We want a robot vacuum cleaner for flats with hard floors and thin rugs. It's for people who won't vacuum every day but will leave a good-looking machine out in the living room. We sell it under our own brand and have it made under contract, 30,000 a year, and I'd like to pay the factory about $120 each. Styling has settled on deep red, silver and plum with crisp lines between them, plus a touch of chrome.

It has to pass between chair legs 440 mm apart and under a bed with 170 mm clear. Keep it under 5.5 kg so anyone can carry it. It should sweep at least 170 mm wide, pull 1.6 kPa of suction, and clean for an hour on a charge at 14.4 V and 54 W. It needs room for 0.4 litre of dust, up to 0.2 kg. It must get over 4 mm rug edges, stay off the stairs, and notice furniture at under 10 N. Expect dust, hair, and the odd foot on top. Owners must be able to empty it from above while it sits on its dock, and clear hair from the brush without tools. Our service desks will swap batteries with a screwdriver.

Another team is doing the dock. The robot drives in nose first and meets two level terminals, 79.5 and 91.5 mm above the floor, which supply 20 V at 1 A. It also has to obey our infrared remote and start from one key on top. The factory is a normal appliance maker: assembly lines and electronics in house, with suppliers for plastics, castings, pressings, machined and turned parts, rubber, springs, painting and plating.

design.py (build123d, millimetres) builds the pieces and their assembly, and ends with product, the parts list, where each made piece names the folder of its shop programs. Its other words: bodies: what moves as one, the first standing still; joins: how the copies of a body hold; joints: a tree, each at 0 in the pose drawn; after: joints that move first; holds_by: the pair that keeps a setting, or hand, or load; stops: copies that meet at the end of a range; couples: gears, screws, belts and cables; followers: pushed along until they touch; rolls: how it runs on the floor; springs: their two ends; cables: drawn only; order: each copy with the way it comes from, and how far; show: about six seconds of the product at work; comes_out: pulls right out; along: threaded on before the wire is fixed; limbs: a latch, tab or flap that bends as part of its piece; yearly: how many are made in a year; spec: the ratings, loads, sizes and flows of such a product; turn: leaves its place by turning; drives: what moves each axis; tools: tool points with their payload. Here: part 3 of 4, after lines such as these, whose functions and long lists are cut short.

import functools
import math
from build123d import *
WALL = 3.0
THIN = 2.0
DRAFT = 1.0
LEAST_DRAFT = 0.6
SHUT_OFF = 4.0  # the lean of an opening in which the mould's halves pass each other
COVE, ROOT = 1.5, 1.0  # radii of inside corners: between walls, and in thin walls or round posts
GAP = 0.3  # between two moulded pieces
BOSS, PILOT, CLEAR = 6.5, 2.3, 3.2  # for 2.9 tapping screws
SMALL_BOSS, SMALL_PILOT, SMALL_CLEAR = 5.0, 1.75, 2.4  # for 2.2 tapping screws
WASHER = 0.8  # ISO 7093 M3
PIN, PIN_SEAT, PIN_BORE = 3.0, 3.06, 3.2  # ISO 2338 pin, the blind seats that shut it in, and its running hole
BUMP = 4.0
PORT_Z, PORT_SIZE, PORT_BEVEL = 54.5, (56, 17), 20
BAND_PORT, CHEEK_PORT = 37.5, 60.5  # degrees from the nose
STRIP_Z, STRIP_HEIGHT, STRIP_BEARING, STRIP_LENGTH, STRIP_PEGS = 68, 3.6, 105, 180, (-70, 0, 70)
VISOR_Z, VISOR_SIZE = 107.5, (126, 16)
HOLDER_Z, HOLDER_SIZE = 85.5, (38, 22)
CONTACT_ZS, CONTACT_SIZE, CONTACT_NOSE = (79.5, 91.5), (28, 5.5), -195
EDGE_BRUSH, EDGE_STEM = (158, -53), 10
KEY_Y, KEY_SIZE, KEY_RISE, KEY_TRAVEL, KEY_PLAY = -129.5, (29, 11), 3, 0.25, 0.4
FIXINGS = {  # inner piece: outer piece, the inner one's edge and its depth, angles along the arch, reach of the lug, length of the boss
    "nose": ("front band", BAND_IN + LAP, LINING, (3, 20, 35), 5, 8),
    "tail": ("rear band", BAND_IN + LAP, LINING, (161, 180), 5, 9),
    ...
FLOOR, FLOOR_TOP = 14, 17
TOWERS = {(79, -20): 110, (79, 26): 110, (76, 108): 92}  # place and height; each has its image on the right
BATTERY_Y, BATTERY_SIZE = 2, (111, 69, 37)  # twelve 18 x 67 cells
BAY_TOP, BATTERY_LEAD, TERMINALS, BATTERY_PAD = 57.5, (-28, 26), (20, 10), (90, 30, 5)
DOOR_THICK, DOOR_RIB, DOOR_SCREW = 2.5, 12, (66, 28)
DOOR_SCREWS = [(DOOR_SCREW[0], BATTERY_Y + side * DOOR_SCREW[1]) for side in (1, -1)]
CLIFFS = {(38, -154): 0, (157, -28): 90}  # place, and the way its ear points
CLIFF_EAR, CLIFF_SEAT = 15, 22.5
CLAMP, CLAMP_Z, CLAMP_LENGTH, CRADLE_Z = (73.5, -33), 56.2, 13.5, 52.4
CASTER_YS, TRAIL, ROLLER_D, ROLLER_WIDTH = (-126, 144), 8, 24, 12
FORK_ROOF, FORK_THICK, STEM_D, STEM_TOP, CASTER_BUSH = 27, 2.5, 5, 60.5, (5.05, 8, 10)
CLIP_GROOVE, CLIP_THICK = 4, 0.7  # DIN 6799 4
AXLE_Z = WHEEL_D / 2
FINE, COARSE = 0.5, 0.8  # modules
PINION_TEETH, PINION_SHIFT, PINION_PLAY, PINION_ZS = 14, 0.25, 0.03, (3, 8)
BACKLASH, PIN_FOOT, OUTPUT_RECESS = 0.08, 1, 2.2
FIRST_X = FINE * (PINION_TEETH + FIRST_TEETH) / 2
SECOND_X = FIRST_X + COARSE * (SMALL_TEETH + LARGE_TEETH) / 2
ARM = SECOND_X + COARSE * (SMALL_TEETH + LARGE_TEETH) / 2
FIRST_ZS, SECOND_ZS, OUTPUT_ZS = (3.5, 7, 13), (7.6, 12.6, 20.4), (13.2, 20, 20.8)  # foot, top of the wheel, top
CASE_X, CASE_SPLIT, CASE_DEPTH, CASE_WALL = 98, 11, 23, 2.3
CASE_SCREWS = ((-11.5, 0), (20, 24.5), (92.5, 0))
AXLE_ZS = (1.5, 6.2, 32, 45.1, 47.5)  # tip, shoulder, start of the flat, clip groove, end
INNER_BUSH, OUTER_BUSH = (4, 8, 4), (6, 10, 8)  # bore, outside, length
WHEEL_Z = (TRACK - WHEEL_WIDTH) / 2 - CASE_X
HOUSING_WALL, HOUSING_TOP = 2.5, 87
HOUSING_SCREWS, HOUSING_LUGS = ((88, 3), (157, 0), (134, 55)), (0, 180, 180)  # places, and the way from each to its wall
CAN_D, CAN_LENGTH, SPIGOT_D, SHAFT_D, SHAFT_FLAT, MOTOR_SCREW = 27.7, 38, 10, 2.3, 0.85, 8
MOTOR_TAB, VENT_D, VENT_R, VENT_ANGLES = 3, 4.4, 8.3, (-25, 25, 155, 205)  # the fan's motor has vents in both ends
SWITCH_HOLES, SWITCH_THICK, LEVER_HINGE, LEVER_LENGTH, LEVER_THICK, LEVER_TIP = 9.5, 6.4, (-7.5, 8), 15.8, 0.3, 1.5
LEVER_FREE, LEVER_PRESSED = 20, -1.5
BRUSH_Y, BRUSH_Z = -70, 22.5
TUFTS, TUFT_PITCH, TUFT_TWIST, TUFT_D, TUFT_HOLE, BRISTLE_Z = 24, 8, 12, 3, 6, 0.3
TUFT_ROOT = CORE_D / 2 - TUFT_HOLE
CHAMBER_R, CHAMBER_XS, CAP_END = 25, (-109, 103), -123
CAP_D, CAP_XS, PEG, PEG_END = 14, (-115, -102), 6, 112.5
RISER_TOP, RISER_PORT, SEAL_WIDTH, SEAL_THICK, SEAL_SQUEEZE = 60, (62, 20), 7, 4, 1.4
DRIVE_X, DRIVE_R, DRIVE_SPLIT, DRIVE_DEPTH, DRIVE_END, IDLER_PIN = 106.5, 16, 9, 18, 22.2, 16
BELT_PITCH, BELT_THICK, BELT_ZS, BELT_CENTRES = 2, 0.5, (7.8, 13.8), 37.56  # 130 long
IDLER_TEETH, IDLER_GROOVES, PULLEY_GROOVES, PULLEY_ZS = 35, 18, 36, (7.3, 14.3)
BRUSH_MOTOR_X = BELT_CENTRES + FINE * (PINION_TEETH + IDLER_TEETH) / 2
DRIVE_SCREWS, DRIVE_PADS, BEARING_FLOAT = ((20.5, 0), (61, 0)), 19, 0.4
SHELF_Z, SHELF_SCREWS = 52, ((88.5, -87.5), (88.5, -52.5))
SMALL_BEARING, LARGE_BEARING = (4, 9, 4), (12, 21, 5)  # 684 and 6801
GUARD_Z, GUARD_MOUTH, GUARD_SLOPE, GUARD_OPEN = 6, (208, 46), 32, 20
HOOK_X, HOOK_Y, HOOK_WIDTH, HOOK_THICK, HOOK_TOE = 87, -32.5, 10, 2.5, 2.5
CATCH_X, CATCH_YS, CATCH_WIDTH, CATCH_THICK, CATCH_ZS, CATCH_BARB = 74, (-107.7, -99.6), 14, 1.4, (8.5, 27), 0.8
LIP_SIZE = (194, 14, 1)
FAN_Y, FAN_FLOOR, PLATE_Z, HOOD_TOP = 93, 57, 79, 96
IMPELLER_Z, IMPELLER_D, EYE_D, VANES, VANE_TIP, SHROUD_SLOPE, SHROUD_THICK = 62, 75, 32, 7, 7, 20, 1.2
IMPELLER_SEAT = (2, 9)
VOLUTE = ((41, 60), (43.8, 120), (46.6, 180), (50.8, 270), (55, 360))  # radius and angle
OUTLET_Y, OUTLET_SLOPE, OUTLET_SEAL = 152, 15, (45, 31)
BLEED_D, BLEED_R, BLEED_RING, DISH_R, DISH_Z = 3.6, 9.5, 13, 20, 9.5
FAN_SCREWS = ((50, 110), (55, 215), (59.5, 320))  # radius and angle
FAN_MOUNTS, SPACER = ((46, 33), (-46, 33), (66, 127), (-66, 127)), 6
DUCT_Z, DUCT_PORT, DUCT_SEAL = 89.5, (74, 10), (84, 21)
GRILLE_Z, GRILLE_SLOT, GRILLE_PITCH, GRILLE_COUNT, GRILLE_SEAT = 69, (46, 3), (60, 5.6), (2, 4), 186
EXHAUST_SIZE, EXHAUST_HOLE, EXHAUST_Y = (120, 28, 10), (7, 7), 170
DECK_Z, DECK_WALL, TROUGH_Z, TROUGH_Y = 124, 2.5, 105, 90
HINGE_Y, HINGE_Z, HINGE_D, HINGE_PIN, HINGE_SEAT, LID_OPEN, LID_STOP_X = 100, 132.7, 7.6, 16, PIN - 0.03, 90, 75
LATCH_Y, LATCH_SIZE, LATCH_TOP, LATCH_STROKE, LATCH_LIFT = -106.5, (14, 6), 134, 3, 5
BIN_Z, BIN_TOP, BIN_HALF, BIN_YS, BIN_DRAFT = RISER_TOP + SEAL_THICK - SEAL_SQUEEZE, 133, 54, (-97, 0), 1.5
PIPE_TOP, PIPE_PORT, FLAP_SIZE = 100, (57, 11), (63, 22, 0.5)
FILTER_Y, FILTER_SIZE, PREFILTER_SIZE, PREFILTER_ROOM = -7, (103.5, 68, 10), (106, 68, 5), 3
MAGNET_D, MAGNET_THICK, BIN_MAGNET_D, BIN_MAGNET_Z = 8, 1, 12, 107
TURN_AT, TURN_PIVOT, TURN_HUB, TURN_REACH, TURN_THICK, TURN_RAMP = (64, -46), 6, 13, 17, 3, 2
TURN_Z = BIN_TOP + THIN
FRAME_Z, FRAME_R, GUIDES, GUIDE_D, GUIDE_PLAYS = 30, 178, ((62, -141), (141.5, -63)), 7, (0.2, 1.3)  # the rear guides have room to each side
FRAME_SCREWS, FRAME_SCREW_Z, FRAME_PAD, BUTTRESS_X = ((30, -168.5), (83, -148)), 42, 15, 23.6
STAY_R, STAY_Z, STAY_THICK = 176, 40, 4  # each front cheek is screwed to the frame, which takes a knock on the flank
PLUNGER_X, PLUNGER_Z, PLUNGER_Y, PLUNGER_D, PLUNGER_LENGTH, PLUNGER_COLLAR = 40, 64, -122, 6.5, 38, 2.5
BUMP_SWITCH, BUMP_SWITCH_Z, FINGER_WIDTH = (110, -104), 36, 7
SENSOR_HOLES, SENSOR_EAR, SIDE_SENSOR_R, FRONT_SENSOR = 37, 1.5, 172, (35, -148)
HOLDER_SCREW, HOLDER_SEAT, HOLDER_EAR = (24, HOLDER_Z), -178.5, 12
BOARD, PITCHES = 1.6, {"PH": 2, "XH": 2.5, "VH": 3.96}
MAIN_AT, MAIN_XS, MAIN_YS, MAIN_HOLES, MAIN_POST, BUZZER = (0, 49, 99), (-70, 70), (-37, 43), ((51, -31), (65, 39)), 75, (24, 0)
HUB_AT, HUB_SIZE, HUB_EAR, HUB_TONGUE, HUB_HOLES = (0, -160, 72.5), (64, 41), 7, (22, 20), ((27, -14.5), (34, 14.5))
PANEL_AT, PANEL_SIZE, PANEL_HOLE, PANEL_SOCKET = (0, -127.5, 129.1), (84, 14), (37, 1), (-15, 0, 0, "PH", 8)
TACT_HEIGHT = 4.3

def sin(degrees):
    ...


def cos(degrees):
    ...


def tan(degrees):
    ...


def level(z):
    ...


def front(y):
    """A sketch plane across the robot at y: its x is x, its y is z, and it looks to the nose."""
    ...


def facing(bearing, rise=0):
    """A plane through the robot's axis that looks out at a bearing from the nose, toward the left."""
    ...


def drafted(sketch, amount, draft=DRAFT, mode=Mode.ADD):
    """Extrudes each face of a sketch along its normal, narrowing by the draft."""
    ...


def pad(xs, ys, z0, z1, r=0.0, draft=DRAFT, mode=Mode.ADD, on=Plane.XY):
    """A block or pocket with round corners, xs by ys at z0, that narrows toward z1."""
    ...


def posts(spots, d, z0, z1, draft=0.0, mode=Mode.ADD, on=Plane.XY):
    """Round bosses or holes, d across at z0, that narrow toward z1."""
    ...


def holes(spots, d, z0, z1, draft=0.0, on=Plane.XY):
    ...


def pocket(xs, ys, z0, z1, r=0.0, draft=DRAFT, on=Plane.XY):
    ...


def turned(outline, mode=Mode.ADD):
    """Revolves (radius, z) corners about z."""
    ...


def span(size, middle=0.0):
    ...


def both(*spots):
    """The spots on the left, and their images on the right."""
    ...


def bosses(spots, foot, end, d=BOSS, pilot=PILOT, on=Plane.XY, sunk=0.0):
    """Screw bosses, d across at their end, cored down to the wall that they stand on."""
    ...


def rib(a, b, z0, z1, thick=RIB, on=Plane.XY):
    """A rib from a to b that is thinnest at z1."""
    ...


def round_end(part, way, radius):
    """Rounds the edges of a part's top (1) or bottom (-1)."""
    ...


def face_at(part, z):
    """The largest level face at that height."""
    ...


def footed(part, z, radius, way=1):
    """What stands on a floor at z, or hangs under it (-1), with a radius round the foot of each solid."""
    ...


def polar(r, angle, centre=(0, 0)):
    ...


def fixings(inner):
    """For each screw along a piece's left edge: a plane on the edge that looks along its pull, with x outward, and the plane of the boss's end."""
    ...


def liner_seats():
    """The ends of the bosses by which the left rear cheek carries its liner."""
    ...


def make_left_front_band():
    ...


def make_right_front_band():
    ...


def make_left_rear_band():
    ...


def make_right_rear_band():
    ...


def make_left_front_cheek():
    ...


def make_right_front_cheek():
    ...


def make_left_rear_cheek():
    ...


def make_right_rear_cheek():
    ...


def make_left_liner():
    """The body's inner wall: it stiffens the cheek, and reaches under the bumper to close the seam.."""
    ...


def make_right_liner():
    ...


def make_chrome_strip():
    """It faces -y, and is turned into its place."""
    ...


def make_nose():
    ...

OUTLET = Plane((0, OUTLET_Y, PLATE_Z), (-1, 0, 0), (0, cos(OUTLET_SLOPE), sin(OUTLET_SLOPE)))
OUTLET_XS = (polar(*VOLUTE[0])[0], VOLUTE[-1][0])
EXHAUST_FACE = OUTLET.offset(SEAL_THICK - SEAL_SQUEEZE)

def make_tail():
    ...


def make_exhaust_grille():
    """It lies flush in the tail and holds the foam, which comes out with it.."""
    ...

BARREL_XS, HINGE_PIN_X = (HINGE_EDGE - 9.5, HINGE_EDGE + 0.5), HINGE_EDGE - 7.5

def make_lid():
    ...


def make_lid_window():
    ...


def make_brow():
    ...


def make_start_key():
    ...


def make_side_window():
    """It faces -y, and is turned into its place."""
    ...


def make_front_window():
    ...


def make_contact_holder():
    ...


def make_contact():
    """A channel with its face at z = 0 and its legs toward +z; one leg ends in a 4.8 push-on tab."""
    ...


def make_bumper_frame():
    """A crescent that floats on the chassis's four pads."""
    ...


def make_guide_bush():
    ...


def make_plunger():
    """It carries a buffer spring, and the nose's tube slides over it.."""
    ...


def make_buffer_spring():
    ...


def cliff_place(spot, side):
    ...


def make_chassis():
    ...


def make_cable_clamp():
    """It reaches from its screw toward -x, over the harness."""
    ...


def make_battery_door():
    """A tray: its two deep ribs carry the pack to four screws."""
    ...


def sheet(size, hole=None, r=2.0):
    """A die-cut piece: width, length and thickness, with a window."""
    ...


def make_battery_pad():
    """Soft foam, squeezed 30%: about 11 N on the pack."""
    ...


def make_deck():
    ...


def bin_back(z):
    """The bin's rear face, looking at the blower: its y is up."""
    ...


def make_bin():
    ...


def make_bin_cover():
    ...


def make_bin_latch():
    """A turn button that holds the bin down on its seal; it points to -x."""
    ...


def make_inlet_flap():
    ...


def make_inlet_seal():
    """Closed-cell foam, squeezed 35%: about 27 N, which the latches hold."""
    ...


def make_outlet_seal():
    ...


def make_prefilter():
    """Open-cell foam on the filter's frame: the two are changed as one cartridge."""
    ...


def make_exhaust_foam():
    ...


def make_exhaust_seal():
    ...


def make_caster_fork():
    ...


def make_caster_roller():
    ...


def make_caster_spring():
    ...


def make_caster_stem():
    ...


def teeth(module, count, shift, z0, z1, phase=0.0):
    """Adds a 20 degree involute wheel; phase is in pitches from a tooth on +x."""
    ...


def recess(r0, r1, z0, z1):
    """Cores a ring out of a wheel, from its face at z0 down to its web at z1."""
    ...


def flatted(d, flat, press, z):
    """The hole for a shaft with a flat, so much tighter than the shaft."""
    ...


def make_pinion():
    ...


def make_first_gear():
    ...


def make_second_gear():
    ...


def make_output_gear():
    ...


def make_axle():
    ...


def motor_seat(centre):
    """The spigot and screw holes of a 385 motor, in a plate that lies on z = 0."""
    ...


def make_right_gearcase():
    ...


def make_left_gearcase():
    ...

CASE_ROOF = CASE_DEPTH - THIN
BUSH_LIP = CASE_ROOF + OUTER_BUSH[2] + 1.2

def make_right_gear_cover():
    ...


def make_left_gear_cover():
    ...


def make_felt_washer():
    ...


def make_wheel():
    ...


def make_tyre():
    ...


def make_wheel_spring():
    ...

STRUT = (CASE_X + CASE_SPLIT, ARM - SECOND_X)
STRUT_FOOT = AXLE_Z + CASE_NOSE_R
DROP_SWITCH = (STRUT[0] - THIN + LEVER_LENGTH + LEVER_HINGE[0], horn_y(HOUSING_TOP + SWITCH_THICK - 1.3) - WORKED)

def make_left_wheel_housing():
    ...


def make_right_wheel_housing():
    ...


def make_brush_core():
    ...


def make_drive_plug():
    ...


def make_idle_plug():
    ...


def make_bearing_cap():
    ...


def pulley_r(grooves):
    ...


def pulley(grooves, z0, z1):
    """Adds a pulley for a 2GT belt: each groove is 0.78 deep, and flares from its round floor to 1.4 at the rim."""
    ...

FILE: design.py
@functools.cache
def make_idler_gear():
    foot, (step, top) = FIRST_ZS[0], PULLEY_ZS
    with BuildPart() as piece:
        teeth(FINE, IDLER_TEETH, -PINION_SHIFT, foot, step, 0.5)
        pulley(IDLER_GROOVES, step, top + GAP)
        recess(3.4, 6.4, foot, step - THIN)
        holes([(0, 0)], PIN_BORE + 0.6, top + GAP, top - 3, 2)  # holds grease
        holes([(0, 0)], PIN_BORE, foot, top + GAP)
    return piece.part


DRIVE_ROOF = DRIVE_DEPTH - THIN
HUB_ZS = (1, 1 + LARGE_BEARING[2])


@functools.cache
def make_brush_pulley():
    foot, top = PULLEY_ZS
    with BuildPart() as piece:
        posts([(0, 0)], LARGE_BEARING[0] + 0.09, *HUB_ZS)
        posts([(0, 0)], LARGE_BEARING[0] + 2.5, HUB_ZS[1], foot)
        pulley(PULLEY_GROOVES, foot, top)
        posts([(0, 0)], 2 * pulley_r(PULLEY_GROOVES) + 2.6, top, top + 1)
        recess(2.7, 8.6, top + 1, foot + THIN)
        posts([(0, 0)], 5.4, top + 1, DRIVE_ROOF)
        posts([(0, 0)], SMALL_BEARING[0] + 0.07, DRIVE_ROOF, DRIVE_ROOF + SMALL_BEARING[2])
        pocket(span(PEG + 0.4), span(PEG + 0.4), HUB_ZS[0], foot, 0.6, LEAST_DRAFT)
        holes([(0, 0)], 2.2, foot, DRIVE_ROOF - 1, DRAFT)
    return piece.part


def drive_outline(inset, z):
    with BuildSketch(level(z)) as outline:
        with Locations((BRUSH_MOTOR_X / 2, 0)):
            SlotCenterToCenter(BRUSH_MOTOR_X, 2 * (DRIVE_R - inset))
    return outline.sketch


@functools.cache
def make_brush_case():
    shelf = span(WALL, SHELF_Z - BRUSH_Z + WALL / 2)
    slots = [(BRUSH_Y - y, x - DRIVE_X) for x, y in SHELF_SCREWS]
    with BuildPart() as piece:
        drafted(drive_outline(0, 0), DRIVE_SPLIT, LEAST_DRAFT)
        drafted(drive_outline(THIN, DRIVE_SPLIT), THIN - DRIVE_SPLIT, LEAST_DRAFT, Mode.SUBTRACT)
        fillet(face_at(piece.part, THIN).edges(), ROOT)
        posts([(0, 0)], LARGE_BEARING[1] + 3.8, THIN, HUB_ZS[1], DRAFT)
        holes([(0, 0)], LARGE_BEARING[1] + 0.16, *HUB_ZS)  # bonded: a moulded seat of this size strays too far for a press
        holes([(0, 0)], LARGE_BEARING[1] - 2.4, 0, HUB_ZS[0])
        motor_seat((BRUSH_MOTOR_X, 0))
        posts([(BELT_CENTRES, 0)], 6, THIN, FIRST_ZS[0] - 0.2)
        holes([(BELT_CENTRES, 0)], PIN_SEAT, PIN_FOOT, FIRST_ZS[0])
        bosses(DRIVE_SCREWS, THIN, DRIVE_SPLIT, sunk=0.5)
        pad((shelf[0] - 0.2, shelf[1] + 0.2), span(2 * slots[0][0] + 10), 0, slots[0][1] - 4, 0, LEAST_DRAFT)
        for y, z in slots:
            with BuildSketch(Plane.YZ.offset(shelf[0] - 1)):
                with BuildLine():
                    arc = CenterArc((y, z), CLEAR / 2, 2, 176)
                    Polyline(arc @ 1, arc @ 1 + (-0.2, -6), arc @ 0 + (0.2, -6), arc @ 0)
                make_face()
            extrude(amount=WALL + 2, dir=(1, 0, 0), mode=Mode.SUBTRACT)
    return piece.part


@functools.cache
def make_brush_cover():
    seat = DRIVE_ROOF + SMALL_BEARING[2] + BEARING_FLOAT
    with BuildPart() as piece:
        drafted(drive_outline(0, DRIVE_SPLIT), DRIVE_DEPTH - DRIVE_SPLIT)
        drafted(drive_outline(THIN, DRIVE_SPLIT), DRIVE_ROOF - DRIVE_SPLIT, mode=Mode.SUBTRACT)
        fillet(face_at(piece.part, DRIVE_ROOF).edges(), ROOT)
        posts([(0, 0)], SMALL_BEARING[1] + 4, DRIVE_DEPTH, DRIVE_END, DRAFT)
        holes([(0, 0)], SMALL_BEARING[1] - 0.08, DRIVE_ROOF, seat)
        holes([(0, 0)], SMALL_BEARING[1] - 2, DRIVE_ROOF, seat + 0.5)
        posts([*DRIVE_SCREWS, (BELT_CENTRES, 0)], BOSS, DRIVE_DEPTH, DRIVE_PADS)
        posts([(BELT_CENTRES, 0)], BOSS, DRIVE_ROOF, PULLEY_ZS[1] + 0.5)
        holes([(BELT_CENTRES, 0)], PIN_SEAT, PULLEY_ZS[1], PIN_FOOT + IDLER_PIN + 0.2)
        posts(DRIVE_SCREWS, BOSS + 0.2, DRIVE_ROOF + 0.5, DRIVE_SPLIT, LEAST_DRAFT)
        holes(DRIVE_SCREWS, CLEAR + 0.25, DRIVE_SPLIT, DRIVE_PADS, LEAST_DRAFT)
    return piece.part


def catch_outline(inset):
    """The outside of a catch's spring seen from the side, or a line so far inside it."""
    (ahead, behind), (foot, top) = CATCH_YS, CATCH_ZS
    r = (behind - ahead) / 2 - 0.8 - inset
    with BuildSketch(Plane.YZ) as outline:
        with BuildLine():
            arc = CenterArc(((ahead + behind) / 2 + 0.5, top), r, 0, 180)
            Polyline(arc @ 1, (ahead + inset, FLOOR_TOP), (ahead + inset + (0.15 if not inset else -0.15), foot), (behind - inset, foot), arc @ 0)
        make_face()
    return outline.sketch


def tapered_sides(width, y):
    """The width of a catch or hook, drafted both ways from the guard's underside."""
    with BuildPart() as sides:
        for end, lean in ((0, LEAST_DRAFT), (CATCH_ZS[1] + 10, SHUT_OFF)):
            pad(span(width), span(40, y), FLOOR - DOOR_THICK, end, 0, lean)
    return sides.part


def guard_catch():
    """A hairpin spring with a barb that snaps over the chassis's floor; a thumb pushes its free leg back."""
    ahead, seat = CATCH_YS[0], FLOOR_TOP + 0.05
    with BuildPart() as catch:
        with BuildSketch(Plane.YZ):
            add(Plane.YZ.to_local_coords(catch_outline(0)))
            Polygon((ahead + 1, seat), (ahead + 1, seat + 4.5), (ahead - CATCH_BARB, seat + 0.5), (ahead - CATCH_BARB, seat), align=None)
            add(Plane.YZ.to_local_coords(catch_outline(CATCH_THICK)), mode=Mode.SUBTRACT)
            with Locations((CATCH_YS[1], FLOOR - DOOR_THICK)):
                Rectangle(4, 10, align=(Align.CENTER, Align.MAX), mode=Mode.SUBTRACT)
        extrude(amount=CATCH_WIDTH, both=True)
        add(tapered_sides(CATCH_WIDTH, CATCH_YS[0]), mode=Mode.INTERSECT)
    return catch.part


def guard_hook():
    """It goes in through the floor, and its toe lies on it."""
    under, seat, ahead = FLOOR - DOOR_THICK, FLOOR_TOP + 0.1, HOOK_Y - HOOK_THICK
    with BuildPart() as hook:
        with BuildSketch(Plane.YZ):
            Polygon((BRUSH_Y + CHAMBER_R, under), (HOOK_Y - 0.1, under), (HOOK_Y, seat), (HOOK_Y + HOOK_TOE, seat), (HOOK_Y + HOOK_TOE, seat + 1.2),
                (HOOK_Y, seat + HOOK_THICK), (ahead + 0.1, seat + HOOK_THICK), (ahead, FLOOR), (BRUSH_Y + CHAMBER_R, FLOOR), align=None)
        extrude(amount=HOOK_WIDTH, both=True)
        add(tapered_sides(HOOK_WIDTH, HOOK_Y), mode=Mode.INTERSECT)
    return hook.part


@functools.cache
def make_brush_guard():
    """It hooks in at the rear and swings up onto two catches, so that the brush comes out without a tool."""
    under, mouth = FLOOR - DOOR_THICK, (span(GUARD_MOUTH[0]), span(GUARD_MOUTH[1], BRUSH_Y))
    with BuildPart() as piece:
        with BuildSketch(level(under)):
            with Locations(((CAP_END + CHAMBER_XS[1]) / 2, BRUSH_Y)):
                RectangleRounded(CHAMBER_XS[1] - CAP_END + 2 * WALL, 2 * CHAMBER_R + 10, 4)
        extrude(amount=DOOR_THICK)
        pad(*[(a - 1.4, b + 1.4) for a, b in mouth], under, GUARD_Z, 0, GUARD_SLOPE)
        fillet(face_at(piece.part, under).inner_wires()[0].edges(), ROOT)
        pocket(*mouth, FLOOR, GUARD_Z, 0, GUARD_SLOPE)
        rib((CAP_XS[0] - 1.3, BRUSH_Y - 6), (CAP_XS[0] - 1.3, BRUSH_Y + 6), FLOOR, BRUSH_Z - 2, THIN)  # locks the bearing cap, under its gate
        rib((CAP_XS[0], BRUSH_Y), (CAP_XS[1] - 3, BRUSH_Y), FLOOR, BRUSH_Z - CAP_D / 2 - 0.1, THIN)  # and carries it
        for feature, x in ((guard_catch(), CATCH_X), (guard_hook(), HOOK_X)):
            with Locations(both((x, 0))):
                add(feature)
    return piece.part


def make_guard_lip():
    return sheet(LIP_SIZE, r=1)


# ---------------------------------------------------------------- Blower

def volute_outline(grow, z, end=OUTLET_Y + 8):
    points = [polar(r + grow, angle, (0, FAN_Y)) for r, angle in VOLUTE]
    tongue = polar(*VOLUTE[0])[0] - grow
    with BuildSketch(level(z)) as outline:
        with BuildLine():
            ThreePointArc(points[:3])
            ThreePointArc(points[2:])
            Line(points[4], points[0])
        make_face()
        Polygon((tongue, FAN_Y), points[4], (points[4][0], end), (tongue, end), align=None)
    return outline.sketch


def fan_screw_spots():
    return [polar(r, angle, (0, FAN_Y)) for r, angle in FAN_SCREWS]


def vent_spots(turn=0, centre=(0, 0)):
    return [polar(VENT_R, angle + turn, centre) for angle in VENT_ANGLES]


@functools.cache
def make_fan_housing():
    with BuildPart() as room:
        drafted(volute_outline(0, PLATE_Z), FAN_FLOOR + THIN - PLATE_Z)
        round_end(room.part, -1, ROOT)
    with BuildPart() as piece:
        drafted(volute_outline(THIN + 0.2, PLATE_Z), FAN_FLOOR - PLATE_Z)
        for (r, angle), spot in zip(FAN_SCREWS, fan_screw_spots()):
            posts([spot], BOSS + 0.3, PLATE_Z, PLATE_Z - 10, LEAST_DRAFT)
            rib(spot, polar(r - 7, angle, (0, FAN_Y)), PLATE_Z, PLATE_Z - 9)
        add(room.part, mode=Mode.SUBTRACT)
        split(bisect_by=OUTLET, keep=Keep.BOTTOM)
        holes(fan_screw_spots(), PILOT, PLATE_Z, PLATE_Z - 10, LEAST_DRAFT)
        holes([(0, FAN_Y)], SPIGOT_D + 0.1, FAN_FLOOR, FAN_FLOOR + THIN)
        holes(both((MOTOR_SCREW, FAN_Y)), 2.7, FAN_FLOOR, FAN_FLOOR + THIN)
        # The impeller's eye draws about 0.9 l/s through the motor, these vents and its own bleed holes: 10 W of loss warm the armature by 50 K
        holes(vent_spots(90, (0, FAN_Y)), VENT_D, FAN_FLOOR, FAN_FLOOR + THIN)
        with BuildSketch(level(FAN_FLOOR + THIN)):  # this ring keeps the volute's pressure off the vents
            with Locations((0, FAN_Y)):
                Circle(BLEED_RING + 1.5)
                Circle(BLEED_RING, mode=Mode.SUBTRACT)
        extrude(amount=IMPELLER_Z - FAN_FLOOR - THIN - 0.5)
    return piece.part


def shroud_z(r):
    return VANE_TIP + (IMPELLER_D / 2 - r) * tan(SHROUD_SLOPE)


@functools.cache
def make_impeller():
    r, eye = IMPELLER_D / 2, EYE_D / 2
    with BuildPart() as vanes:
        with BuildSketch(level(1)) as outline:
            with PolarLocations(0, VANES):
                SlotArc(Edge.make_three_point_arc(polar(14, 0), polar(26, -32), polar(r - 1.2, -55)), 1.6)
        drafted(outline.sketch, shroud_z(eye))
        turned([(0, 0), (r + 1, 0), (r + 1, shroud_z(r + 1)), (eye, shroud_z(eye)), (0, shroud_z(eye))], Mode.INTERSECT)
    with BuildPart() as piece:
        turned([(0, IMPELLER_SEAT[0]), (SHAFT_D / 2 + 0.1, IMPELLER_SEAT[0]), (SHAFT_D / 2 + 0.3, 0), (r, 0),
            (r, 1.5), (6, 1.5), (3.4, 4), (3.2, IMPELLER_SEAT[1]), (0, IMPELLER_SEAT[1])])
        extrude(flatted(SHAFT_D, SHAFT_FLAT, 0.05, IMPELLER_SEAT[0]), IMPELLER_SEAT[1], mode=Mode.SUBTRACT)
        add(footed(vanes.part, 1.5, 0.6))
        posts([(0, 0)], IMPELLER_D, 0, shroud_z(0), mode=Mode.INTERSECT)
        holes([polar(BLEED_R, 360 * k / VANES) for k in range(VANES)], BLEED_D, 0, 1.5)
    return piece.part


def make_impeller_shroud():
    """Its rim centres it on the tips of the vanes. The welded pair is balanced."""
    r, eye, t = IMPELLER_D / 2 - 0.4, EYE_D / 2, SHROUD_THICK
    top = PLATE_Z + THIN - IMPELLER_Z - 0.4
    with BuildPart() as piece:
        turned([(r, shroud_z(r)), (r, VANE_TIP - 1), (r + t, VANE_TIP - 1), (r + t, shroud_z(r + t) + t), (eye + t + 0.1, shroud_z(eye + t) + t),
            (eye + t, top), (eye - 0.1, top), (eye, shroud_z(eye))])
        fillet(piece.edges().filter_by(GeomType.CIRCLE).group_by(Axis.Z)[-2], t / 2)
    return piece.part


DUCT_FACE = bin_back(DUCT_Z).offset(SEAL_THICK - SEAL_SQUEEZE)
HOOD_MOUTH = Plane((0, DUCT_FACE.origin.Y + WALL, DUCT_Z), z_dir=(0, -cos(SHUT_OFF), -sin(SHUT_OFF)))


def duct_port(reach):
    with BuildPart() as port:
        pad(span(DUCT_PORT[0]), span(DUCT_PORT[1], DUCT_Z), -HOOD_MOUTH.origin.Y - 1, reach, 2, 0, on=Plane.XZ)
    return port.part


def main_board_spots():
    return [(x, MAIN_AT[1] + y) for x, y in both(*MAIN_HOLES)]


def hood_outline(inset, z):
    half, r = DUCT_PORT[0] / 2 + 3.5 - inset, EYE_D / 2 + 8 - inset
    with BuildSketch(level(z)) as outline:
        with BuildLine():
            arc = CenterArc((0, FAN_Y), r, 10, 160)
            Polyline(arc @ 1, (-half, 14), (-half, 0), (half, 0), (half, 14), arc @ 0)
        make_face()
        fillet(outline.vertices().filter_by(lambda v: v.Y > 1), 12 - inset)
    return outline.sketch

@functools.cache
def make_fan_plate():
    top = PLATE_Z + THIN
    with BuildPart() as flange:
        pad(span(DUCT_SEAL[0] + 1), (0, 10), PLATE_Z, DUCT_Z + DUCT_SEAL[1] / 2 + 0.5)
        split(bisect_by=DUCT_FACE, keep=Keep.TOP)
        split(bisect_by=HOOD_MOUTH, keep=Keep.TOP)
    with BuildPart() as piece:
        with BuildSketch(level(PLATE_Z)) as outline:
            left = ((41, 5), (41, 24), (53, 26), (53, 44), (57.5, 52), (57.5, 116), (73, 119), (73, 136), (60, OUTLET_Y + 1))
            Polygon(*left, *[(-x, y) for x, y in left[::-1]], align=None)
            fillet(outline.vertices().filter_by(lambda v: 20 < v.Y < OUTLET_Y), 3)
        extrude(amount=THIN)
        split(bisect_by=OUTLET, keep=Keep.BOTTOM)
        add(flange.part)
        add(duct_port(0), mode=Mode.SUBTRACT)
        with BuildSketch(level(top)) as spigot:  # locates the hood
            with Locations((0, FAN_Y)):
                Circle(EYE_D / 2 + 8 - THIN - 0.15)
                Circle(EYE_D / 2 + 2, mode=Mode.SUBTRACT)
                Rectangle(60, 30, align=(Align.CENTER, Align.MIN), mode=Mode.INTERSECT)
        extrude(amount=1)
        holes([(0, FAN_Y)], EYE_D + 4, PLATE_Z, top)
        holes(fan_screw_spots(), CLEAR, PLATE_Z, top)
        holes(FAN_MOUNTS, 6, PLATE_Z, top)
    return piece.part


@functools.cache
def make_suction_hood():
    foot = PLATE_Z + THIN
    with BuildPart() as room:
        drafted(hood_outline(THIN, foot), HOOD_TOP - foot - THIN)
        fillet(room.edges().group_by(Axis.Z)[-1].sort_by(Axis.Y)[1:], ROOT)
    with BuildPart() as piece:
        drafted(hood_outline(0, foot), HOOD_TOP - foot)
        add(room.part, mode=Mode.SUBTRACT)
        split(bisect_by=HOOD_MOUTH, keep=Keep.BOTTOM)
    return piece.part


# ---------------------------------------------------------------- Boards

def socket_pins(socket):
    x, y, turn, series, pins = socket
    return [polar(PITCHES[series] * (k - (pins - 1) / 2), turn, (x, y)) for k in range(pins)]


def make_main_board():
    with BuildPart() as piece:
        pad(MAIN_XS, MAIN_YS, 0, BOARD, 0, 0)
        holes(both(*MAIN_HOLES), CLEAR, 0, BOARD)
    return piece.part


def hub_corners():
    (width, height), (tongue, rise) = HUB_SIZE, HUB_TONGUE
    left = [(width / 2, -height / 2), (width / 2, 1), (width / 2 + HUB_EAR, 1 + HUB_EAR), (width / 2 + HUB_EAR, height / 2), (tongue / 2 + 2, height / 2),
        (tongue / 2, height / 2 + 2), (tongue / 2, height / 2 + rise)]
    return left + [(-x, y) for x, y in left[::-1]]


def make_bumper_board():
    with BuildPart() as piece:
        with BuildSketch():
            Polygon(hub_corners(), align=None)
        extrude(amount=BOARD)
        holes(both(*HUB_HOLES), CLEAR, 0, BOARD)
    return piece.part


def make_panel_board():
    with BuildPart() as piece:
        pad(span(PANEL_SIZE[0]), span(PANEL_SIZE[1]), 0, BOARD, 0, 0)
        holes(both(PANEL_HOLE), SMALL_CLEAR, 0, BOARD)
    return piece.part


# ---------------------------------------------------------------- Bought parts

def tapping_screw(d, length):
    head, high = 1.9 * d, 0.83 * d
    with BuildPart() as piece:
        turned([(0, -length), (0.1 * d, -length), (d / 2, 0.8 * d - length), (d / 2, 0), (head / 2, 0),
            (head / 2, 0.58 * high), (0.33 * head, high), (0, high)])
        for size in ((d, 0.22 * d), (0.22 * d, d)):
            pocket(*map(span, size), high, high / 2, 0, 0)
    return piece.part


def make_screw():
    return tapping_screw(2.9, 9.5)


def make_long_screw():
    return tapping_screw(2.9, 13)


def make_case_screw():
    return tapping_screw(2.9, 19)


def make_cover_screw():
    return tapping_screw(2.9, 16)


def make_small_screw():
    return tapping_screw(2.2, 6.5)


def make_switch_screw():
    return tapping_screw(2.2, 13)


def make_motor_screw():
    # It has a patch of thread lock
    with BuildPart() as piece:
        turned([(0, -5), (0.95, -5), (1.25, -4.7), (1.25, 0), (2.5, 0), (2.5, 0.9), (1.45, 2.1), (0, 2.1)])
        for size in ((2.5, 0.55), (0.55, 2.5)):
            pocket(*map(span, size), 2.1, 1, 0, 0)
    return piece.part


def ring(bore, outside, length):
    with BuildPart() as piece:
        turned([(bore / 2, 0), (outside / 2, 0), (outside / 2, length), (bore / 2, length)])
    return piece.part


def dowel(d, length):
    with BuildPart() as piece:
        posts([(0, 0)], d, 0, length)
        chamfer(piece.edges().filter_by(GeomType.CIRCLE), min(d / 10, length / 5))
    return piece.part


def make_gear_pin():
    return dowel(PIN, 22)


def make_idler_pin():
    return dowel(PIN, IDLER_PIN)


def make_roller_pin():
    return dowel(PIN, 20)


def make_brush_pin():
    return dowel(SMALL_BEARING[0], 16)


def make_hinge_pin():
    # Its smooth end runs in the lid; the knurl, which bites in the deck, is not drawn
    return dowel(PIN, HINGE_PIN)


def make_magnet():
    return dowel(MAGNET_D, MAGNET_THICK)


def make_bin_magnet():
    return dowel(BIN_MAGNET_D, MAGNET_THICK)


def make_washer():
    return ring(3.2, 9, WASHER)


def make_wave_washer():
    # It is drawn flat, at its working height
    return ring(6.4, 12, 0.5)


def make_spacer():
    return ring(3.1, 4, SPACER)


def make_retainer():
    return ring(SHAFT_D - 0.08, 6, 0.3)


def make_clip():
    with BuildPart() as piece:
        add(ring(CLIP_GROOVE, 9, CLIP_THICK))
        pocket((0, 5), span(3.34), 0, CLIP_THICK, 0, 0)
    return piece.part


def make_inner_bush():
    return ring(*INNER_BUSH)


def make_outer_bush():
    return ring(*OUTER_BUSH)


def make_caster_bush():
    return ring(*CASTER_BUSH)


def make_small_inner_ring():
    return ring(SMALL_BEARING[0], 5.6, SMALL_BEARING[2])


def make_small_outer_ring():
    return ring(5.8, *SMALL_BEARING[1:])


def make_large_inner_ring():
    return ring(LARGE_BEARING[0], 14.9, LARGE_BEARING[2])


def make_large_outer_ring():
    return ring(15.1, *LARGE_BEARING[1:])


def make_grommet():
    """Its lips are 2.25 thick; the spacer lets the screw squeeze them to 2."""
    with BuildPart() as piece:
        turned([(2, -2.25), (4.5, -2.25), (4.5, 0), (3, 0), (3, THIN), (4.5, THIN), (4.5, THIN + 2.25), (2, THIN + 2.25)])
    return piece.part


def motor_can(encoder=False, vented=False):
    """Can, magnets and end bell; the mounting face is z = 0."""
    r, bore, end = CAN_D / 2, SHAFT_D / 2 + 0.02, -CAN_LENGTH
    with BuildPart() as piece:
        turned([(bore, 2.5), (SPIGOT_D / 2, 2.5), (SPIGOT_D / 2, 0), (r - 0.8, 0), (r, -0.8), (r, end),
            (SPIGOT_D / 2, end), (SPIGOT_D / 2, end - 1.5), (bore, end - 1.5),
                (bore, end + 3), (r - 4, end + 3), (r - 4, -4.5), (bore, -4.5)])
        holes([(0, y) for y in span(2 * MOTOR_SCREW)], 2.5, 0, -4)
        for y in span(20):
            pad(span(2.8), span(0.5, y), end, end - MOTOR_TAB, 0, 0)
        if vented:
            holes(vent_spots(), VENT_D, 0, -5)
            holes(vent_spots(), VENT_D, end, end + 4)
        if encoder:
            posts([(0, 0)], 26, end - 3, end - 3 - BOARD)
            holes([(0, 0)], 5, end - 3, end - 3 - BOARD)
            pad((9, 13), span(10), end - 3 - BOARD, end - 9, 0, 0)  # its socket
    return piece.part


def motor_rotor(seat, encoder=False):
    """Shaft, armature and commutator; the shaft has a flat along its seat."""
    r, end, reach = SHAFT_D / 2, -CAN_LENGTH, seat[1]
    with BuildPart() as piece:
        turned([(0, reach), (r - 0.2, reach), (r, reach - 0.2), (r, -4.7), (3, -4.7), (7, -8), (9.4, -8), (9.4, -26),
            (7, -26), (3.2, -29), (3.2, end + 3.2), (r, end + 3.2), (r, end - 1.5), (0, end - 1.5)])
        pocket((SHAFT_FLAT, SHAFT_D), span(SHAFT_D), *seat, 0, 0)
        if encoder:
            posts([(0, 0)], SHAFT_D, end - 1.5, end - 6)
            posts([(0, 0)], 15, end - 6, end - 9)  # magnet disc
    return piece.part


def make_wheel_motor():
    return motor_can(True)


def make_wheel_rotor():
    return motor_rotor(PINION_ZS, True)


def make_brush_motor():
    return motor_can()


def make_brush_rotor():
    return motor_rotor(PINION_ZS)


def make_fan_motor():
    return motor_can(vented=True)


def make_fan_rotor():
    return motor_rotor((IMPELLER_Z - FAN_FLOOR + IMPELLER_SEAT[0], IMPELLER_Z - FAN_FLOOR + IMPELLER_SEAT[1] + 2))


def make_belt():
    # Its back alone is drawn, without the teeth
    with BuildPart() as piece:
        for grow, mode in ((BELT_THICK, Mode.ADD), (0, Mode.SUBTRACT)):
            large, small = pulley_r(PULLEY_GROOVES) + grow, pulley_r(IDLER_GROOVES) + grow
            lean = math.degrees(math.acos((large - small) / BELT_CENTRES))
            with BuildSketch(level(BELT_ZS[0])):
                with BuildLine():
                    a, b = CenterArc((0, 0), large, lean, 360 - 2 * lean), CenterArc((BELT_CENTRES, 0), small, -lean, 2 * lean)
                    Line(a @ 1, b @ 0)
                    Line(b @ 1, a @ 0)
                make_face()
            extrude(amount=BELT_ZS[1] - BELT_ZS[0], dir=(0, 0, 1), mode=mode)
    return piece.part


def make_tuft():
    # It is 17.5 long and sweeps 2 below the floor; it is drawn as the floor bends it, and without its staple
    length = BRUSH_Z - TUFT_ROOT - BRISTLE_Z
    with BuildPart() as piece:
        turned([(0, 0), (TUFT_D / 2 - 0.2, 0), (TUFT_D / 2 + 0.03, 0.4), (TUFT_D / 2 + 0.03, TUFT_HOLE + 0.2), (3.2, length), (0, length)])
    return piece.part


def make_edge_brush():
    """A ferrule with a tuft and a thread-forming stem; its shoulder is z = 0."""
    # Its bristles reach 2 further, and are drawn as the floor bends them
    with BuildPart() as piece:
        turned([(0, EDGE_STEM), (1.8, EDGE_STEM), (2.5, EDGE_STEM - 1.5), (2.5, 0), (4, 0), (4, -8), (2.2, -8), (3, BRISTLE_Z - FLOOR), (0, BRISTLE_Z - FLOOR)])
    return piece.part


def make_battery():
    width, length, height = BATTERY_SIZE
    with BuildPart() as piece:
        with BuildSketch(Plane.XZ):
            with Locations((0, height / 2)):
                with GridLocations(width / 6, height / 2, 6, 2):
                    Circle(height / 4 - 0.05)
                RectangleRounded(width - 2, height - 2, 8)
        extrude(amount=length / 2, both=True)
        pad(span(TERMINALS[0], BATTERY_LEAD[0]), span(TERMINALS[1], BATTERY_LEAD[1] - BATTERY_Y), height - 2, height, 1, 0)  # its three contact plates, drawn as one block
    return piece.part


def barbs(width, depth, panel, length):
    """Two barbs on a body that goes down through a panel so thick."""
    root, tip, foot, catch = width / 2 - 0.1, width / 2 + 0.6, -panel - length, -panel - 0.05
    with BuildSketch(Plane.XZ) as section:
        Polygon((-root, foot), (root, foot), (tip, catch), (-tip, catch), align=None)
    extrude(section.sketch, depth / 2, both=True)


def make_battery_contacts():
    """Its flange lies on z = 0, and its leaves are drawn as the pack presses them."""
    width, depth = TERMINALS
    with BuildPart() as piece:
        pad(span(width + 3), span(depth + 3), 0, 1.2, 0, 0)
        pad(span(width), span(depth), 0, -6, 0, 0)
        barbs(width, 6, WALL, 2.8)
        for x in (-6, 0, 6):
            pad(span(4, x), span(5), 1.2, BAY_TOP - WALL - FLOOR - BATTERY_SIZE[2], 0, 0)
    return piece.part


def make_filter():
    """A pleated pack in its frame."""
    width, height, thick = FILTER_SIZE
    with BuildPart() as piece:
        pad(span(width), span(height), 0, thick, 1, 0)
        pocket(span(width - 8), span(height - 8), 0, thick, 0, 0)
        zigzag = [((k / 24 - 0.5) * (width - 6), 1 + (thick - 3) * (k % 2)) for k in range(25)]
        with BuildSketch(Plane.XZ):
            Polygon(*zigzag, *[(x, z + 1) for x, z in zigzag[::-1]], align=None)
        extrude(amount=height / 2 - 3, both=True)
    return piece.part


def make_range_sensor():
    """Its ears lie on z = 0 and it looks down -z; its socket is toward -y."""
    with BuildPart() as piece:
        with BuildSketch():
            SlotCenterToCenter(SENSOR_HOLES, 7.5)
        extrude(amount=SENSOR_EAR)
        pad(span(29.5), span(13), SENSOR_EAR, -5.5, 0, 0)
        pad(span(29.5), span(8.4), -5.5, -11.5, 0, 0)
        pad(span(10), (-12, -6.5), SENSOR_EAR, -4, 0, 0)
        holes(both((10, 0)), 6, -11.5, -10.5)
        holes(both((SENSOR_HOLES / 2, 0)), CLEAR, 0, SENSOR_EAR)
    return piece.part


def make_cliff_sensor():
    seat = CLIFF_SEAT - FLOOR_TOP
    with BuildPart() as piece:
        pad(span(20), span(11), 0, 7, 1, 0)
        pad(span(16), span(6), 0, -2.5, 1, 0)
        pad((9, CLIFF_EAR + 3), span(6), seat, seat + 1.5, 1, 0)
        holes(both((4, 0)), 4, -2.5, -1.5)
        holes([(CLIFF_EAR, 0)], SMALL_CLEAR, seat, seat + 1.5)
    return piece.part


def make_microswitch():
    """It lies on z = 0 with its holes on the x axis and its lever toward +y."""
    with BuildPart() as piece:
        pad(span(19.8), (-2.9, 7.3), 0, SWITCH_THICK, 0.5, 0)
        for z in (0, SWITCH_THICK - 1.2):
            pad(span(3.6, LEVER_HINGE[0]), (7, LEVER_HINGE[1] + 1.4), z, z + 1.2, 0, 0)
        holes([LEVER_HINGE], 1.3, 0, SWITCH_THICK)
        for x in (-8, 0, 8):
            pad(span(0.6, x), (-6.2, -2.9), 1.8, SWITCH_THICK - 1.8, 0, 0)
        holes(both((SWITCH_HOLES / 2, 0)), SMALL_CLEAR, 0, SWITCH_THICK)
    return piece.part


def make_switch_lever():
    with BuildPart() as piece:
        posts([(LEVER_LENGTH, 0)], 2 * LEVER_TIP, 1.3, SWITCH_THICK - 1.3)
        pocket(span(5, LEVER_LENGTH), (-5, -LEVER_THICK / 2), 0, SWITCH_THICK, 0, 0)
        pad((0, LEVER_LENGTH), span(LEVER_THICK), 1.3, SWITCH_THICK - 1.3, 0, 0)
        posts([(0, 0)], 1.2, 0.2, SWITCH_THICK - 0.2)
    return piece.part


def make_main_switch():
    with BuildPart() as piece:
        pad(span(21), span(15), 0, 2, 0, 0)
        pad(span(19), span(12.7), 0, -11, 0, 0)
        for x in span(7):
            pad(span(0.8, x), span(4.8), -11, -17, 0, 0)
        with BuildSketch(Plane.XZ):
            Polygon((-8.3, 2), (8.3, 2), (8.3, 5), (0, 3.2), (-8.3, 3), align=None)
        extrude(amount=5, both=True)
        barbs(19, 10, WALL, 5)
    return piece.part


def make_tact_switch():
    with BuildPart() as piece:
        pad(span(6), span(6), 0, 3.4, 0, 0)
        holes([(0, 0)], 3.6, 3.4, 2 - KEY_TRAVEL)
    return piece.part


def make_tact_button():
    with BuildPart() as piece:
        posts([(0, 0)], 3.5, 2, TACT_HEIGHT)
    return piece.part


def make_push_latch():
    """Its flange lies on z = 0."""
    with BuildPart() as piece:
        pad(*map(span, LATCH_SIZE), 0, -18, 0, 0)
        pad(span(LATCH_SIZE[0] + 3), span(LATCH_SIZE[1]), 0, 1.2, 0, 0)
        barbs(LATCH_SIZE[0], 4, DECK_WALL, 5)
        pocket(span(8.2), span(4.2), 1.2, -16, 1, 0)
    return piece.part


def make_latch_plunger():
    """As it stands when latched: a push lets it out, and it lifts the lid."""
    with BuildPart() as piece:
        pad(span(8), span(4), LATCH_STROKE - 16, LATCH_TOP - DECK_Z - DECK_WALL, 1, 0)
    return piece.part


# ---------------------------------------------------------------- Places

SIDES = {"left": 1, "right": -1}
OVER = Rot(180, 0, 0)
ARMS = [Location(Plane((side * CASE_X, ARM, AXLE_Z), (0, -1, 0), (side, 0, 0))) for side in SIDES.values()]
BRUSH = Location(Plane((0, BRUSH_Y, BRUSH_Z), (0, 0, 1), (1, 0, 0)))
DRIVE = BRUSH * Pos(0, 0, DRIVE_X)
IDLE_END = BRUSH * Pos(0, 0, CAP_XS[1]) * OVER
MOTORS = [*ARMS, DRIVE * Pos(BRUSH_MOTOR_X, 0), Pos(0, FAN_Y, FAN_FLOOR) * Rot(0, 0, 90)]
CASTERS = [Pos(0, y, 0) for y in CASTER_YS]
ROLLERS = [caster * Pos(0, TRAIL, ROLLER_D / 2) * Rot(0, 90, 0) for caster in CASTERS]
PORTS = [side * bearing for bearing in (BAND_PORT, CHEEK_PORT) for side in SIDES.values()]
SENSORS = [Location(facing(bearing)) * Pos(0, PORT_Z, SIDE_SENSOR_R) * OVER for bearing in PORTS]
SENSORS += [Location(front(y)) * Pos(x, VISOR_Z) * Rot(0, 180, 0) for x, y in both(FRONT_SENSOR)]
CLIFF_SENSORS = [cliff_place(spot, side) for spot in CLIFFS for side in SIDES.values()]
SWITCH_SEATS = [(x, y, z) for spot, z in ((BUMP_SWITCH, BUMP_SWITCH_Z), (DROP_SWITCH, HOUSING_TOP)) for x, y in both(spot)]
SWITCH_TURNS = (Pos(0, 0, SWITCH_THICK) * OVER, Rot(0, 0, 180), Pos(0, 0, SWITCH_THICK) * Rot(0, 180, 0), Pos())
SWITCHES = [Pos(seat) * turn for seat, turn in zip(SWITCH_SEATS, SWITCH_TURNS)]
LEVER_READY = math.degrees(math.asin(BUMP / LEVER_LENGTH))
LEVERS = {"left bump lever": LEVER_READY, "right bump lever": LEVER_READY, "left drop lever": LEVER_FREE, "right drop lever": LEVER_FREE}
PLUNGERS = [Location(front(PLUNGER_Y)) * Pos(spot) for spot in both((PLUNGER_X, PLUNGER_Z))]
CONTACTS = [Location(Plane((0, CONTACT_NOSE, z), (-1, 0, 0), (0, 1, 0))) for z in CONTACT_ZS]
HUB = Location(Plane(HUB_AT, (-1, 0, 0), (0, 1, 0)))
KEY_SWITCH = Pos(0, KEY_Y, PANEL_AT[2] + BOARD)
FILTER = Location(front(FILTER_Y)) * Pos(0, BIN_Z + THIN + FILTER_SIZE[1] / 2)
LIP = Pos(0, BRUSH_Y + GUARD_MOUTH[1] / 2, FLOOR) * Rot(90 - GUARD_SLOPE, 0, 0) * Pos(0, -2 - LIP_SIZE[1] / 2)
FLAP = Pos(0, BRUSH_Y, PIPE_TOP)
EXHAUST_SEAL = Location(EXHAUST_FACE) * Pos(-sum(OUTLET_XS) / 2, (GRILLE_Z - EXHAUST_FACE.origin.Z) / cos(OUTLET_SLOPE), -SEAL_THICK)
BUSH_Z = FRAME_Z - GAP - WALL - THIN
GROMMET_TOP = PLATE_Z - 2 + SPACER
TURNS = [Location((x, y, TURN_Z), 0 if x > 0 else 180) for x, y in both(TURN_AT)]
CLAMPS = [Location((x, y, CLAMP_Z), 0 if x > 0 else 180) for x, y in both(CLAMP)]
TURN_WASHER = TURN_Z + TURN_THICK + 0.05


def from_above(spots, z, on=Pos()):
    return [on * Pos(x, y, z) for x, y in spots]


def from_below(spots, z):
    return [Pos(x, y, z) * OVER for x, y in spots]


def from_behind(spots, z):
    return [Pos(x, y, z) * Rot(-90, 0, 0) for x, y in spots]


def from_inside(seats, side):
    """The screws behind these bosses of the left flank, or behind their images."""
    return [Location(Plane((side * head.X, head.Y, head.Z), z_dir=(-side * way.X, -way.Y, -way.Z)))
        for head, way in ((seat.offset(-THIN).origin, seat.z_dir) for seat in seats)]


SCREWS = {
    "Screw": {
        "housings": from_above(both(*HOUSING_SCREWS), AXLE_Z + WALL),
        "plungers": from_behind(both((PLUNGER_X, PLUNGER_Y + WALL)), PLUNGER_Z),
        "brush drive": from_above(SHELF_SCREWS, SHELF_Z + WALL),
        "blower": from_above(fan_screw_spots(), PLATE_Z + THIN),
        "main board": from_above(main_board_spots(), MAIN_AT[2] + BOARD),
        "shell": [place for spot, top in TOWERS.items() for place in from_below(both(spot), top - WALL)],
        "door": from_below(both(*DOOR_SCREWS), FLOOR - DOOR_THICK),
        "grille": from_behind([(0, GRILLE_SEAT + DOOR_THICK)], GRILLE_Z),
        "holder": from_behind(both((HOLDER_SCREW[0], HOLDER_SEAT + WALL)), HOLDER_Z),
        "frame": from_behind(both(*[(x, y + WALL) for x, y in FRAME_SCREWS]), FRAME_SCREW_Z),
        "bumper board": from_above(both(*HUB_HOLES), BOARD, HUB),
        "clamps": from_above(both(CLAMP), CLAMP_Z + WALL),
        "latches": from_above(both(TURN_AT), TURN_WASHER + WASHER),
        **{f"sensor {k}": from_above(both((SENSOR_HOLES / 2, 0)), SENSOR_EAR, place) for k, place in enumerate(SENSORS, 1)},
    },
    "Long screw": {"mounts": from_above(FAN_MOUNTS, GROMMET_TOP + WASHER), "guides": from_below(both(*GUIDES), BUSH_Z),
        "stays": [Rot(0, 0, side * CHEEK_PORT) * from_behind([(0, STAY_THICK - STAY_R)], STAY_Z)[0] for side in SIDES.values()]},
    "Case screw": {f"{name} case": from_above([(x, -side * y) for x, y in CASE_SCREWS], CASE_DEPTH, arm)
        for (name, side), arm in zip(SIDES.items(), ARMS)},
    "Cover screw": {"brush cover": from_above(DRIVE_SCREWS, DRIVE_PADS, DRIVE)},
    "Small screw": {
        "cliffs": [place * Pos(CLIFF_EAR, 0, CLIFF_SEAT - FLOOR_TOP + 1.5) for place in CLIFF_SENSORS],
        "panel": from_below([(x, PANEL_AT[1] + y) for x, y in both(PANEL_HOLE)], PANEL_AT[2]),
        **{f"{name} {inner}": from_inside([seat for _, seat in fixings(inner)], side) for name, side in SIDES.items() for inner in FIXINGS},
        **{f"{name} liner": from_inside(liner_seats(), side) for name, side in SIDES.items()},
    },
    "Switch screw": {role: [Pos(x + hole, y, z + SWITCH_THICK) for x, y, z in seats for hole in span(SWITCH_HOLES)]
        for role, seats in (("bump switches", SWITCH_SEATS[:2]), ("drop switches", SWITCH_SEATS[2:]))},
    "Motor screw": {f"{name} motor": from_above([(0, y) for y in span(2 * MOTOR_SCREW)], THIN, place)
        for name, place in zip((*SIDES, "brush", "fan"), MOTORS)},
}


def screw_places(kind):
    return [place for places in SCREWS[kind].values() for place in places]


def screws(*roles):
    """The names of the screws that do these jobs."""
    return [f"{kind}-{k}" for kind, jobs in SCREWS.items()
        for k, role in enumerate((role for role, places in jobs.items() for _ in places), 1) if role in roles]


if __name__ == "__main__":
    nose, tail, lid, lid_window, brow, start_key = make_nose(), make_tail(), make_lid(), make_lid_window(), make_brow(), make_start_key()
    left_front_band, right_front_band = make_left_front_band(), make_right_front_band()
    left_rear_band, right_rear_band = make_left_rear_band(), make_right_rear_band()
    left_front_cheek, right_front_cheek = make_left_front_cheek(), make_right_front_cheek()
    left_rear_cheek, right_rear_cheek = make_left_rear_cheek(), make_right_rear_cheek()
    left_liner, right_liner = make_left_liner(), make_right_liner()
    chrome_strip, side_window, front_window = make_chrome_strip(), make_side_window(), make_front_window()
    contact_holder, contact = make_contact_holder(), make_contact()
    bumper_frame, guide_bush, plunger, buffer_spring = make_bumper_frame(), make_guide_bush(), make_plunger(), make_buffer_spring()
    chassis, deck, battery, battery_door, battery_pad = make_chassis(), make_deck(), make_battery(), make_battery_door(), make_battery_pad()
    dust_bin, bin_cover, inlet_flap, pleats, prefilter = make_bin(), make_bin_cover(), make_inlet_flap(), make_filter(), make_prefilter()
    inlet_seal, outlet_seal, exhaust_foam = make_inlet_seal(), make_outlet_seal(), make_exhaust_foam()
    exhaust_seal, exhaust_grille = make_exhaust_seal(), make_exhaust_grille()
    magnet, push_latch, latch_plunger, hinge_pin = make_magnet(), make_push_latch(), make_latch_plunger(), make_hinge_pin()
    caster_fork, caster_stem, caster_roller = make_caster_fork(), make_caster_stem(), make_caster_roller()
    roller_pin, clip, caster_bush, caster_spring = make_roller_pin(), make_clip(), make_caster_bush(), make_caster_spring()
    left_gearcase, right_gearcase = make_left_gearcase(), make_right_gearcase()
    left_gear_cover, right_gear_cover = make_left_gear_cover(), make_right_gear_cover()
    pinion, first_gear, second_gear, output_gear, gear_pin = make_pinion(), make_first_gear(), make_second_gear(), make_output_gear(), make_gear_pin()
    axle, inner_bush, outer_bush = make_axle(), make_inner_bush(), make_outer_bush()
    felt_washer, wheel, tyre = make_felt_washer(), make_wheel(), make_tyre()
    left_wheel_housing, right_wheel_housing, wheel_spring = make_left_wheel_housing(), make_right_wheel_housing(), make_wheel_spring()
    wheel_motor, wheel_rotor, brush_motor = make_wheel_motor(), make_wheel_rotor(), make_brush_motor()
    brush_rotor, fan_motor, fan_rotor = make_brush_rotor(), make_fan_motor(), make_fan_rotor()
    brush_core, tuft, drive_plug = make_brush_core(), make_tuft(), make_drive_plug()
    idle_plug, brush_pin, bearing_cap = make_idle_plug(), make_brush_pin(), make_bearing_cap()
    brush_case, brush_cover, brush_pulley = make_brush_case(), make_brush_cover(), make_brush_pulley()
    idler_gear, idler_pin, belt = make_idler_gear(), make_idler_pin(), make_belt()
    small_inner_ring, small_outer_ring = make_small_inner_ring(), make_small_outer_ring()
    large_inner_ring, large_outer_ring = make_large_inner_ring(), make_large_outer_ring()
    brush_guard, guard_lip, edge_brush = make_brush_guard(), make_guard_lip(), make_edge_brush()
    fan_housing, fan_plate, suction_hood = make_fan_housing(), make_fan_plate(), make_suction_hood()
    impeller, impeller_shroud = make_impeller(), make_impeller_shroud()
    main_board, bumper_board, panel_board = make_main_board(), make_bumper_board(), make_panel_board()
    range_sensor, cliff_sensor = make_range_sensor(), make_cliff_sensor()
    microswitch, switch_lever, main_switch = make_microswitch(), make_switch_lever(), make_main_switch()
    tact_switch, tact_button = make_tact_switch(), make_tact_button()
    screw, long_screw, case_screw = make_screw(), make_long_screw(), make_case_screw()
    cover_screw, small_screw = make_cover_screw(), make_small_screw()
    bin_latch, bin_magnet, wave_washer, spacer, retainer = make_bin_latch(), make_bin_magnet(), make_wave_washer(), make_spacer(), make_retainer()
    cable_clamp, battery_contacts = make_cable_clamp(), make_battery_contacts()
    switch_screw, motor_screw, grommet, washer = make_switch_screw(), make_motor_screw(), make_grommet(), make_washer()

    assembly = Compound(children=[
        Pos() * chassis,  # Chassis-1
        Pos() * deck,  # Deck-1
        Pos() * tail,  # Tail-1
        Pos() * left_rear_band,  # Left rear band-1
        Pos() * right_rear_band,  # Right rear band-1
        Pos() * left_rear_cheek,  # Left rear cheek-1
        Pos() * right_rear_cheek,  # Right rear cheek-1
        Pos() * left_liner,  # Left liner-1
        Pos() * right_liner,  # Right liner-1
        *[Rot(0, 0, side * STRIP_BEARING) * chrome_strip for side in SIDES.values()],  # Chrome strip
        Location(front(EXHAUST_Y + EXHAUST_SIZE[2])) * Pos(0, GRILLE_Z) * exhaust_foam,  # Exhaust foam-1
        Pos() * exhaust_grille,  # Exhaust grille-1
        EXHAUST_SEAL * exhaust_seal,  # Exhaust seal-1
        Pos() * lid,  # Lid-1
        Pos() * lid_window,  # Lid window-1
        Pos(0, LATCH_Y, DECK_Z + DECK_WALL) * push_latch,  # Push latch-1
        Pos(0, LATCH_Y, DECK_Z + DECK_WALL) * latch_plunger,  # Latch plunger-1
        *[Pos(side * HINGE_PIN_X, HINGE_Y, HINGE_Z) * Rot(0, side * 90, 0) * hinge_pin for side in SIDES.values()],  # Hinge pin
        Pos(0, LATCH_Y - 1, LATCH_TOP) * magnet,  # Magnet-1

        Pos() * nose,  # Nose-1
        Pos() * left_front_band,  # Left front band-1
        Pos() * right_front_band,  # Right front band-1
        Pos() * left_front_cheek,  # Left front cheek-1
        Pos() * right_front_cheek,  # Right front cheek-1
        *[Rot(0, 0, bearing) * side_window for bearing in PORTS],  # Side window
        Pos() * front_window,  # Front window-1
        Pos() * brow,  # Brow-1
        Pos() * start_key,  # Start key-1
        Pos() * contact_holder,  # Contact holder-1
        *[place * contact for place in CONTACTS],  # Contact
        Pos() * bumper_frame,  # Bumper frame-1
        *[place * guide_bush for place in from_above(both(*GUIDES), BUSH_Z)],  # Guide bush
        *[place * plunger for place in PLUNGERS],  # Plunger
        *[place * Pos(0, 0, PLUNGER_COLLAR) * buffer_spring for place in PLUNGERS],  # Buffer spring

        ARMS[0] * left_gearcase,  # Left gearcase-1
        ARMS[1] * right_gearcase,  # Right gearcase-1
        ARMS[0] * left_gear_cover,  # Left gear cover-1
        ARMS[1] * right_gear_cover,  # Right gear cover-1
        *[arm * wheel_motor for arm in ARMS],  # Wheel motor
        *[arm * wheel_rotor for arm in ARMS],  # Wheel rotor
        *[place * pinion for place in MOTORS[:3]],  # Pinion
        *[arm * Pos(x, 0, PIN_FOOT) * gear_pin for arm in ARMS for x in (FIRST_X, SECOND_X)],  # Gear pin
        *[arm * Pos(FIRST_X, 0) * first_gear for arm in ARMS],  # First gear
        *[arm * Pos(SECOND_X, 0) * second_gear for arm in ARMS],  # Second gear
        *[arm * Pos(ARM, 0) * output_gear for arm in ARMS],  # Output gear
        *[arm * Pos(ARM, 0) * axle for arm in ARMS],  # Axle
        *[arm * Pos(ARM, 0, THIN) * inner_bush for arm in ARMS],  # Inner bush
        *[arm * Pos(ARM, 0, CASE_ROOF) * outer_bush for arm in ARMS],  # Outer bush
        *[arm * Pos(ARM, 0, BUSH_LIP) * felt_washer for arm in ARMS],  # Felt washer
        *[arm * Pos(ARM, 0, WHEEL_Z) * wheel for arm in ARMS],  # Wheel
        *[arm * Pos(ARM, 0, WHEEL_Z) * tyre for arm in ARMS],  # Tyre
        *[arm * Pos(ARM, 0, AXLE_ZS[3] + 0.05) * clip for arm in ARMS],  # Clip
        *[place * wheel_spring for place in from_above(both(STRUT), STRUT_FOOT)],  # Wheel spring
        Pos() * left_wheel_housing,  # Left wheel housing-1
        Pos() * right_wheel_housing,  # Right wheel housing-1

        *[place * caster_fork for place in CASTERS],  # Caster fork
        *[place * caster_stem for place in CASTERS],  # Caster stem
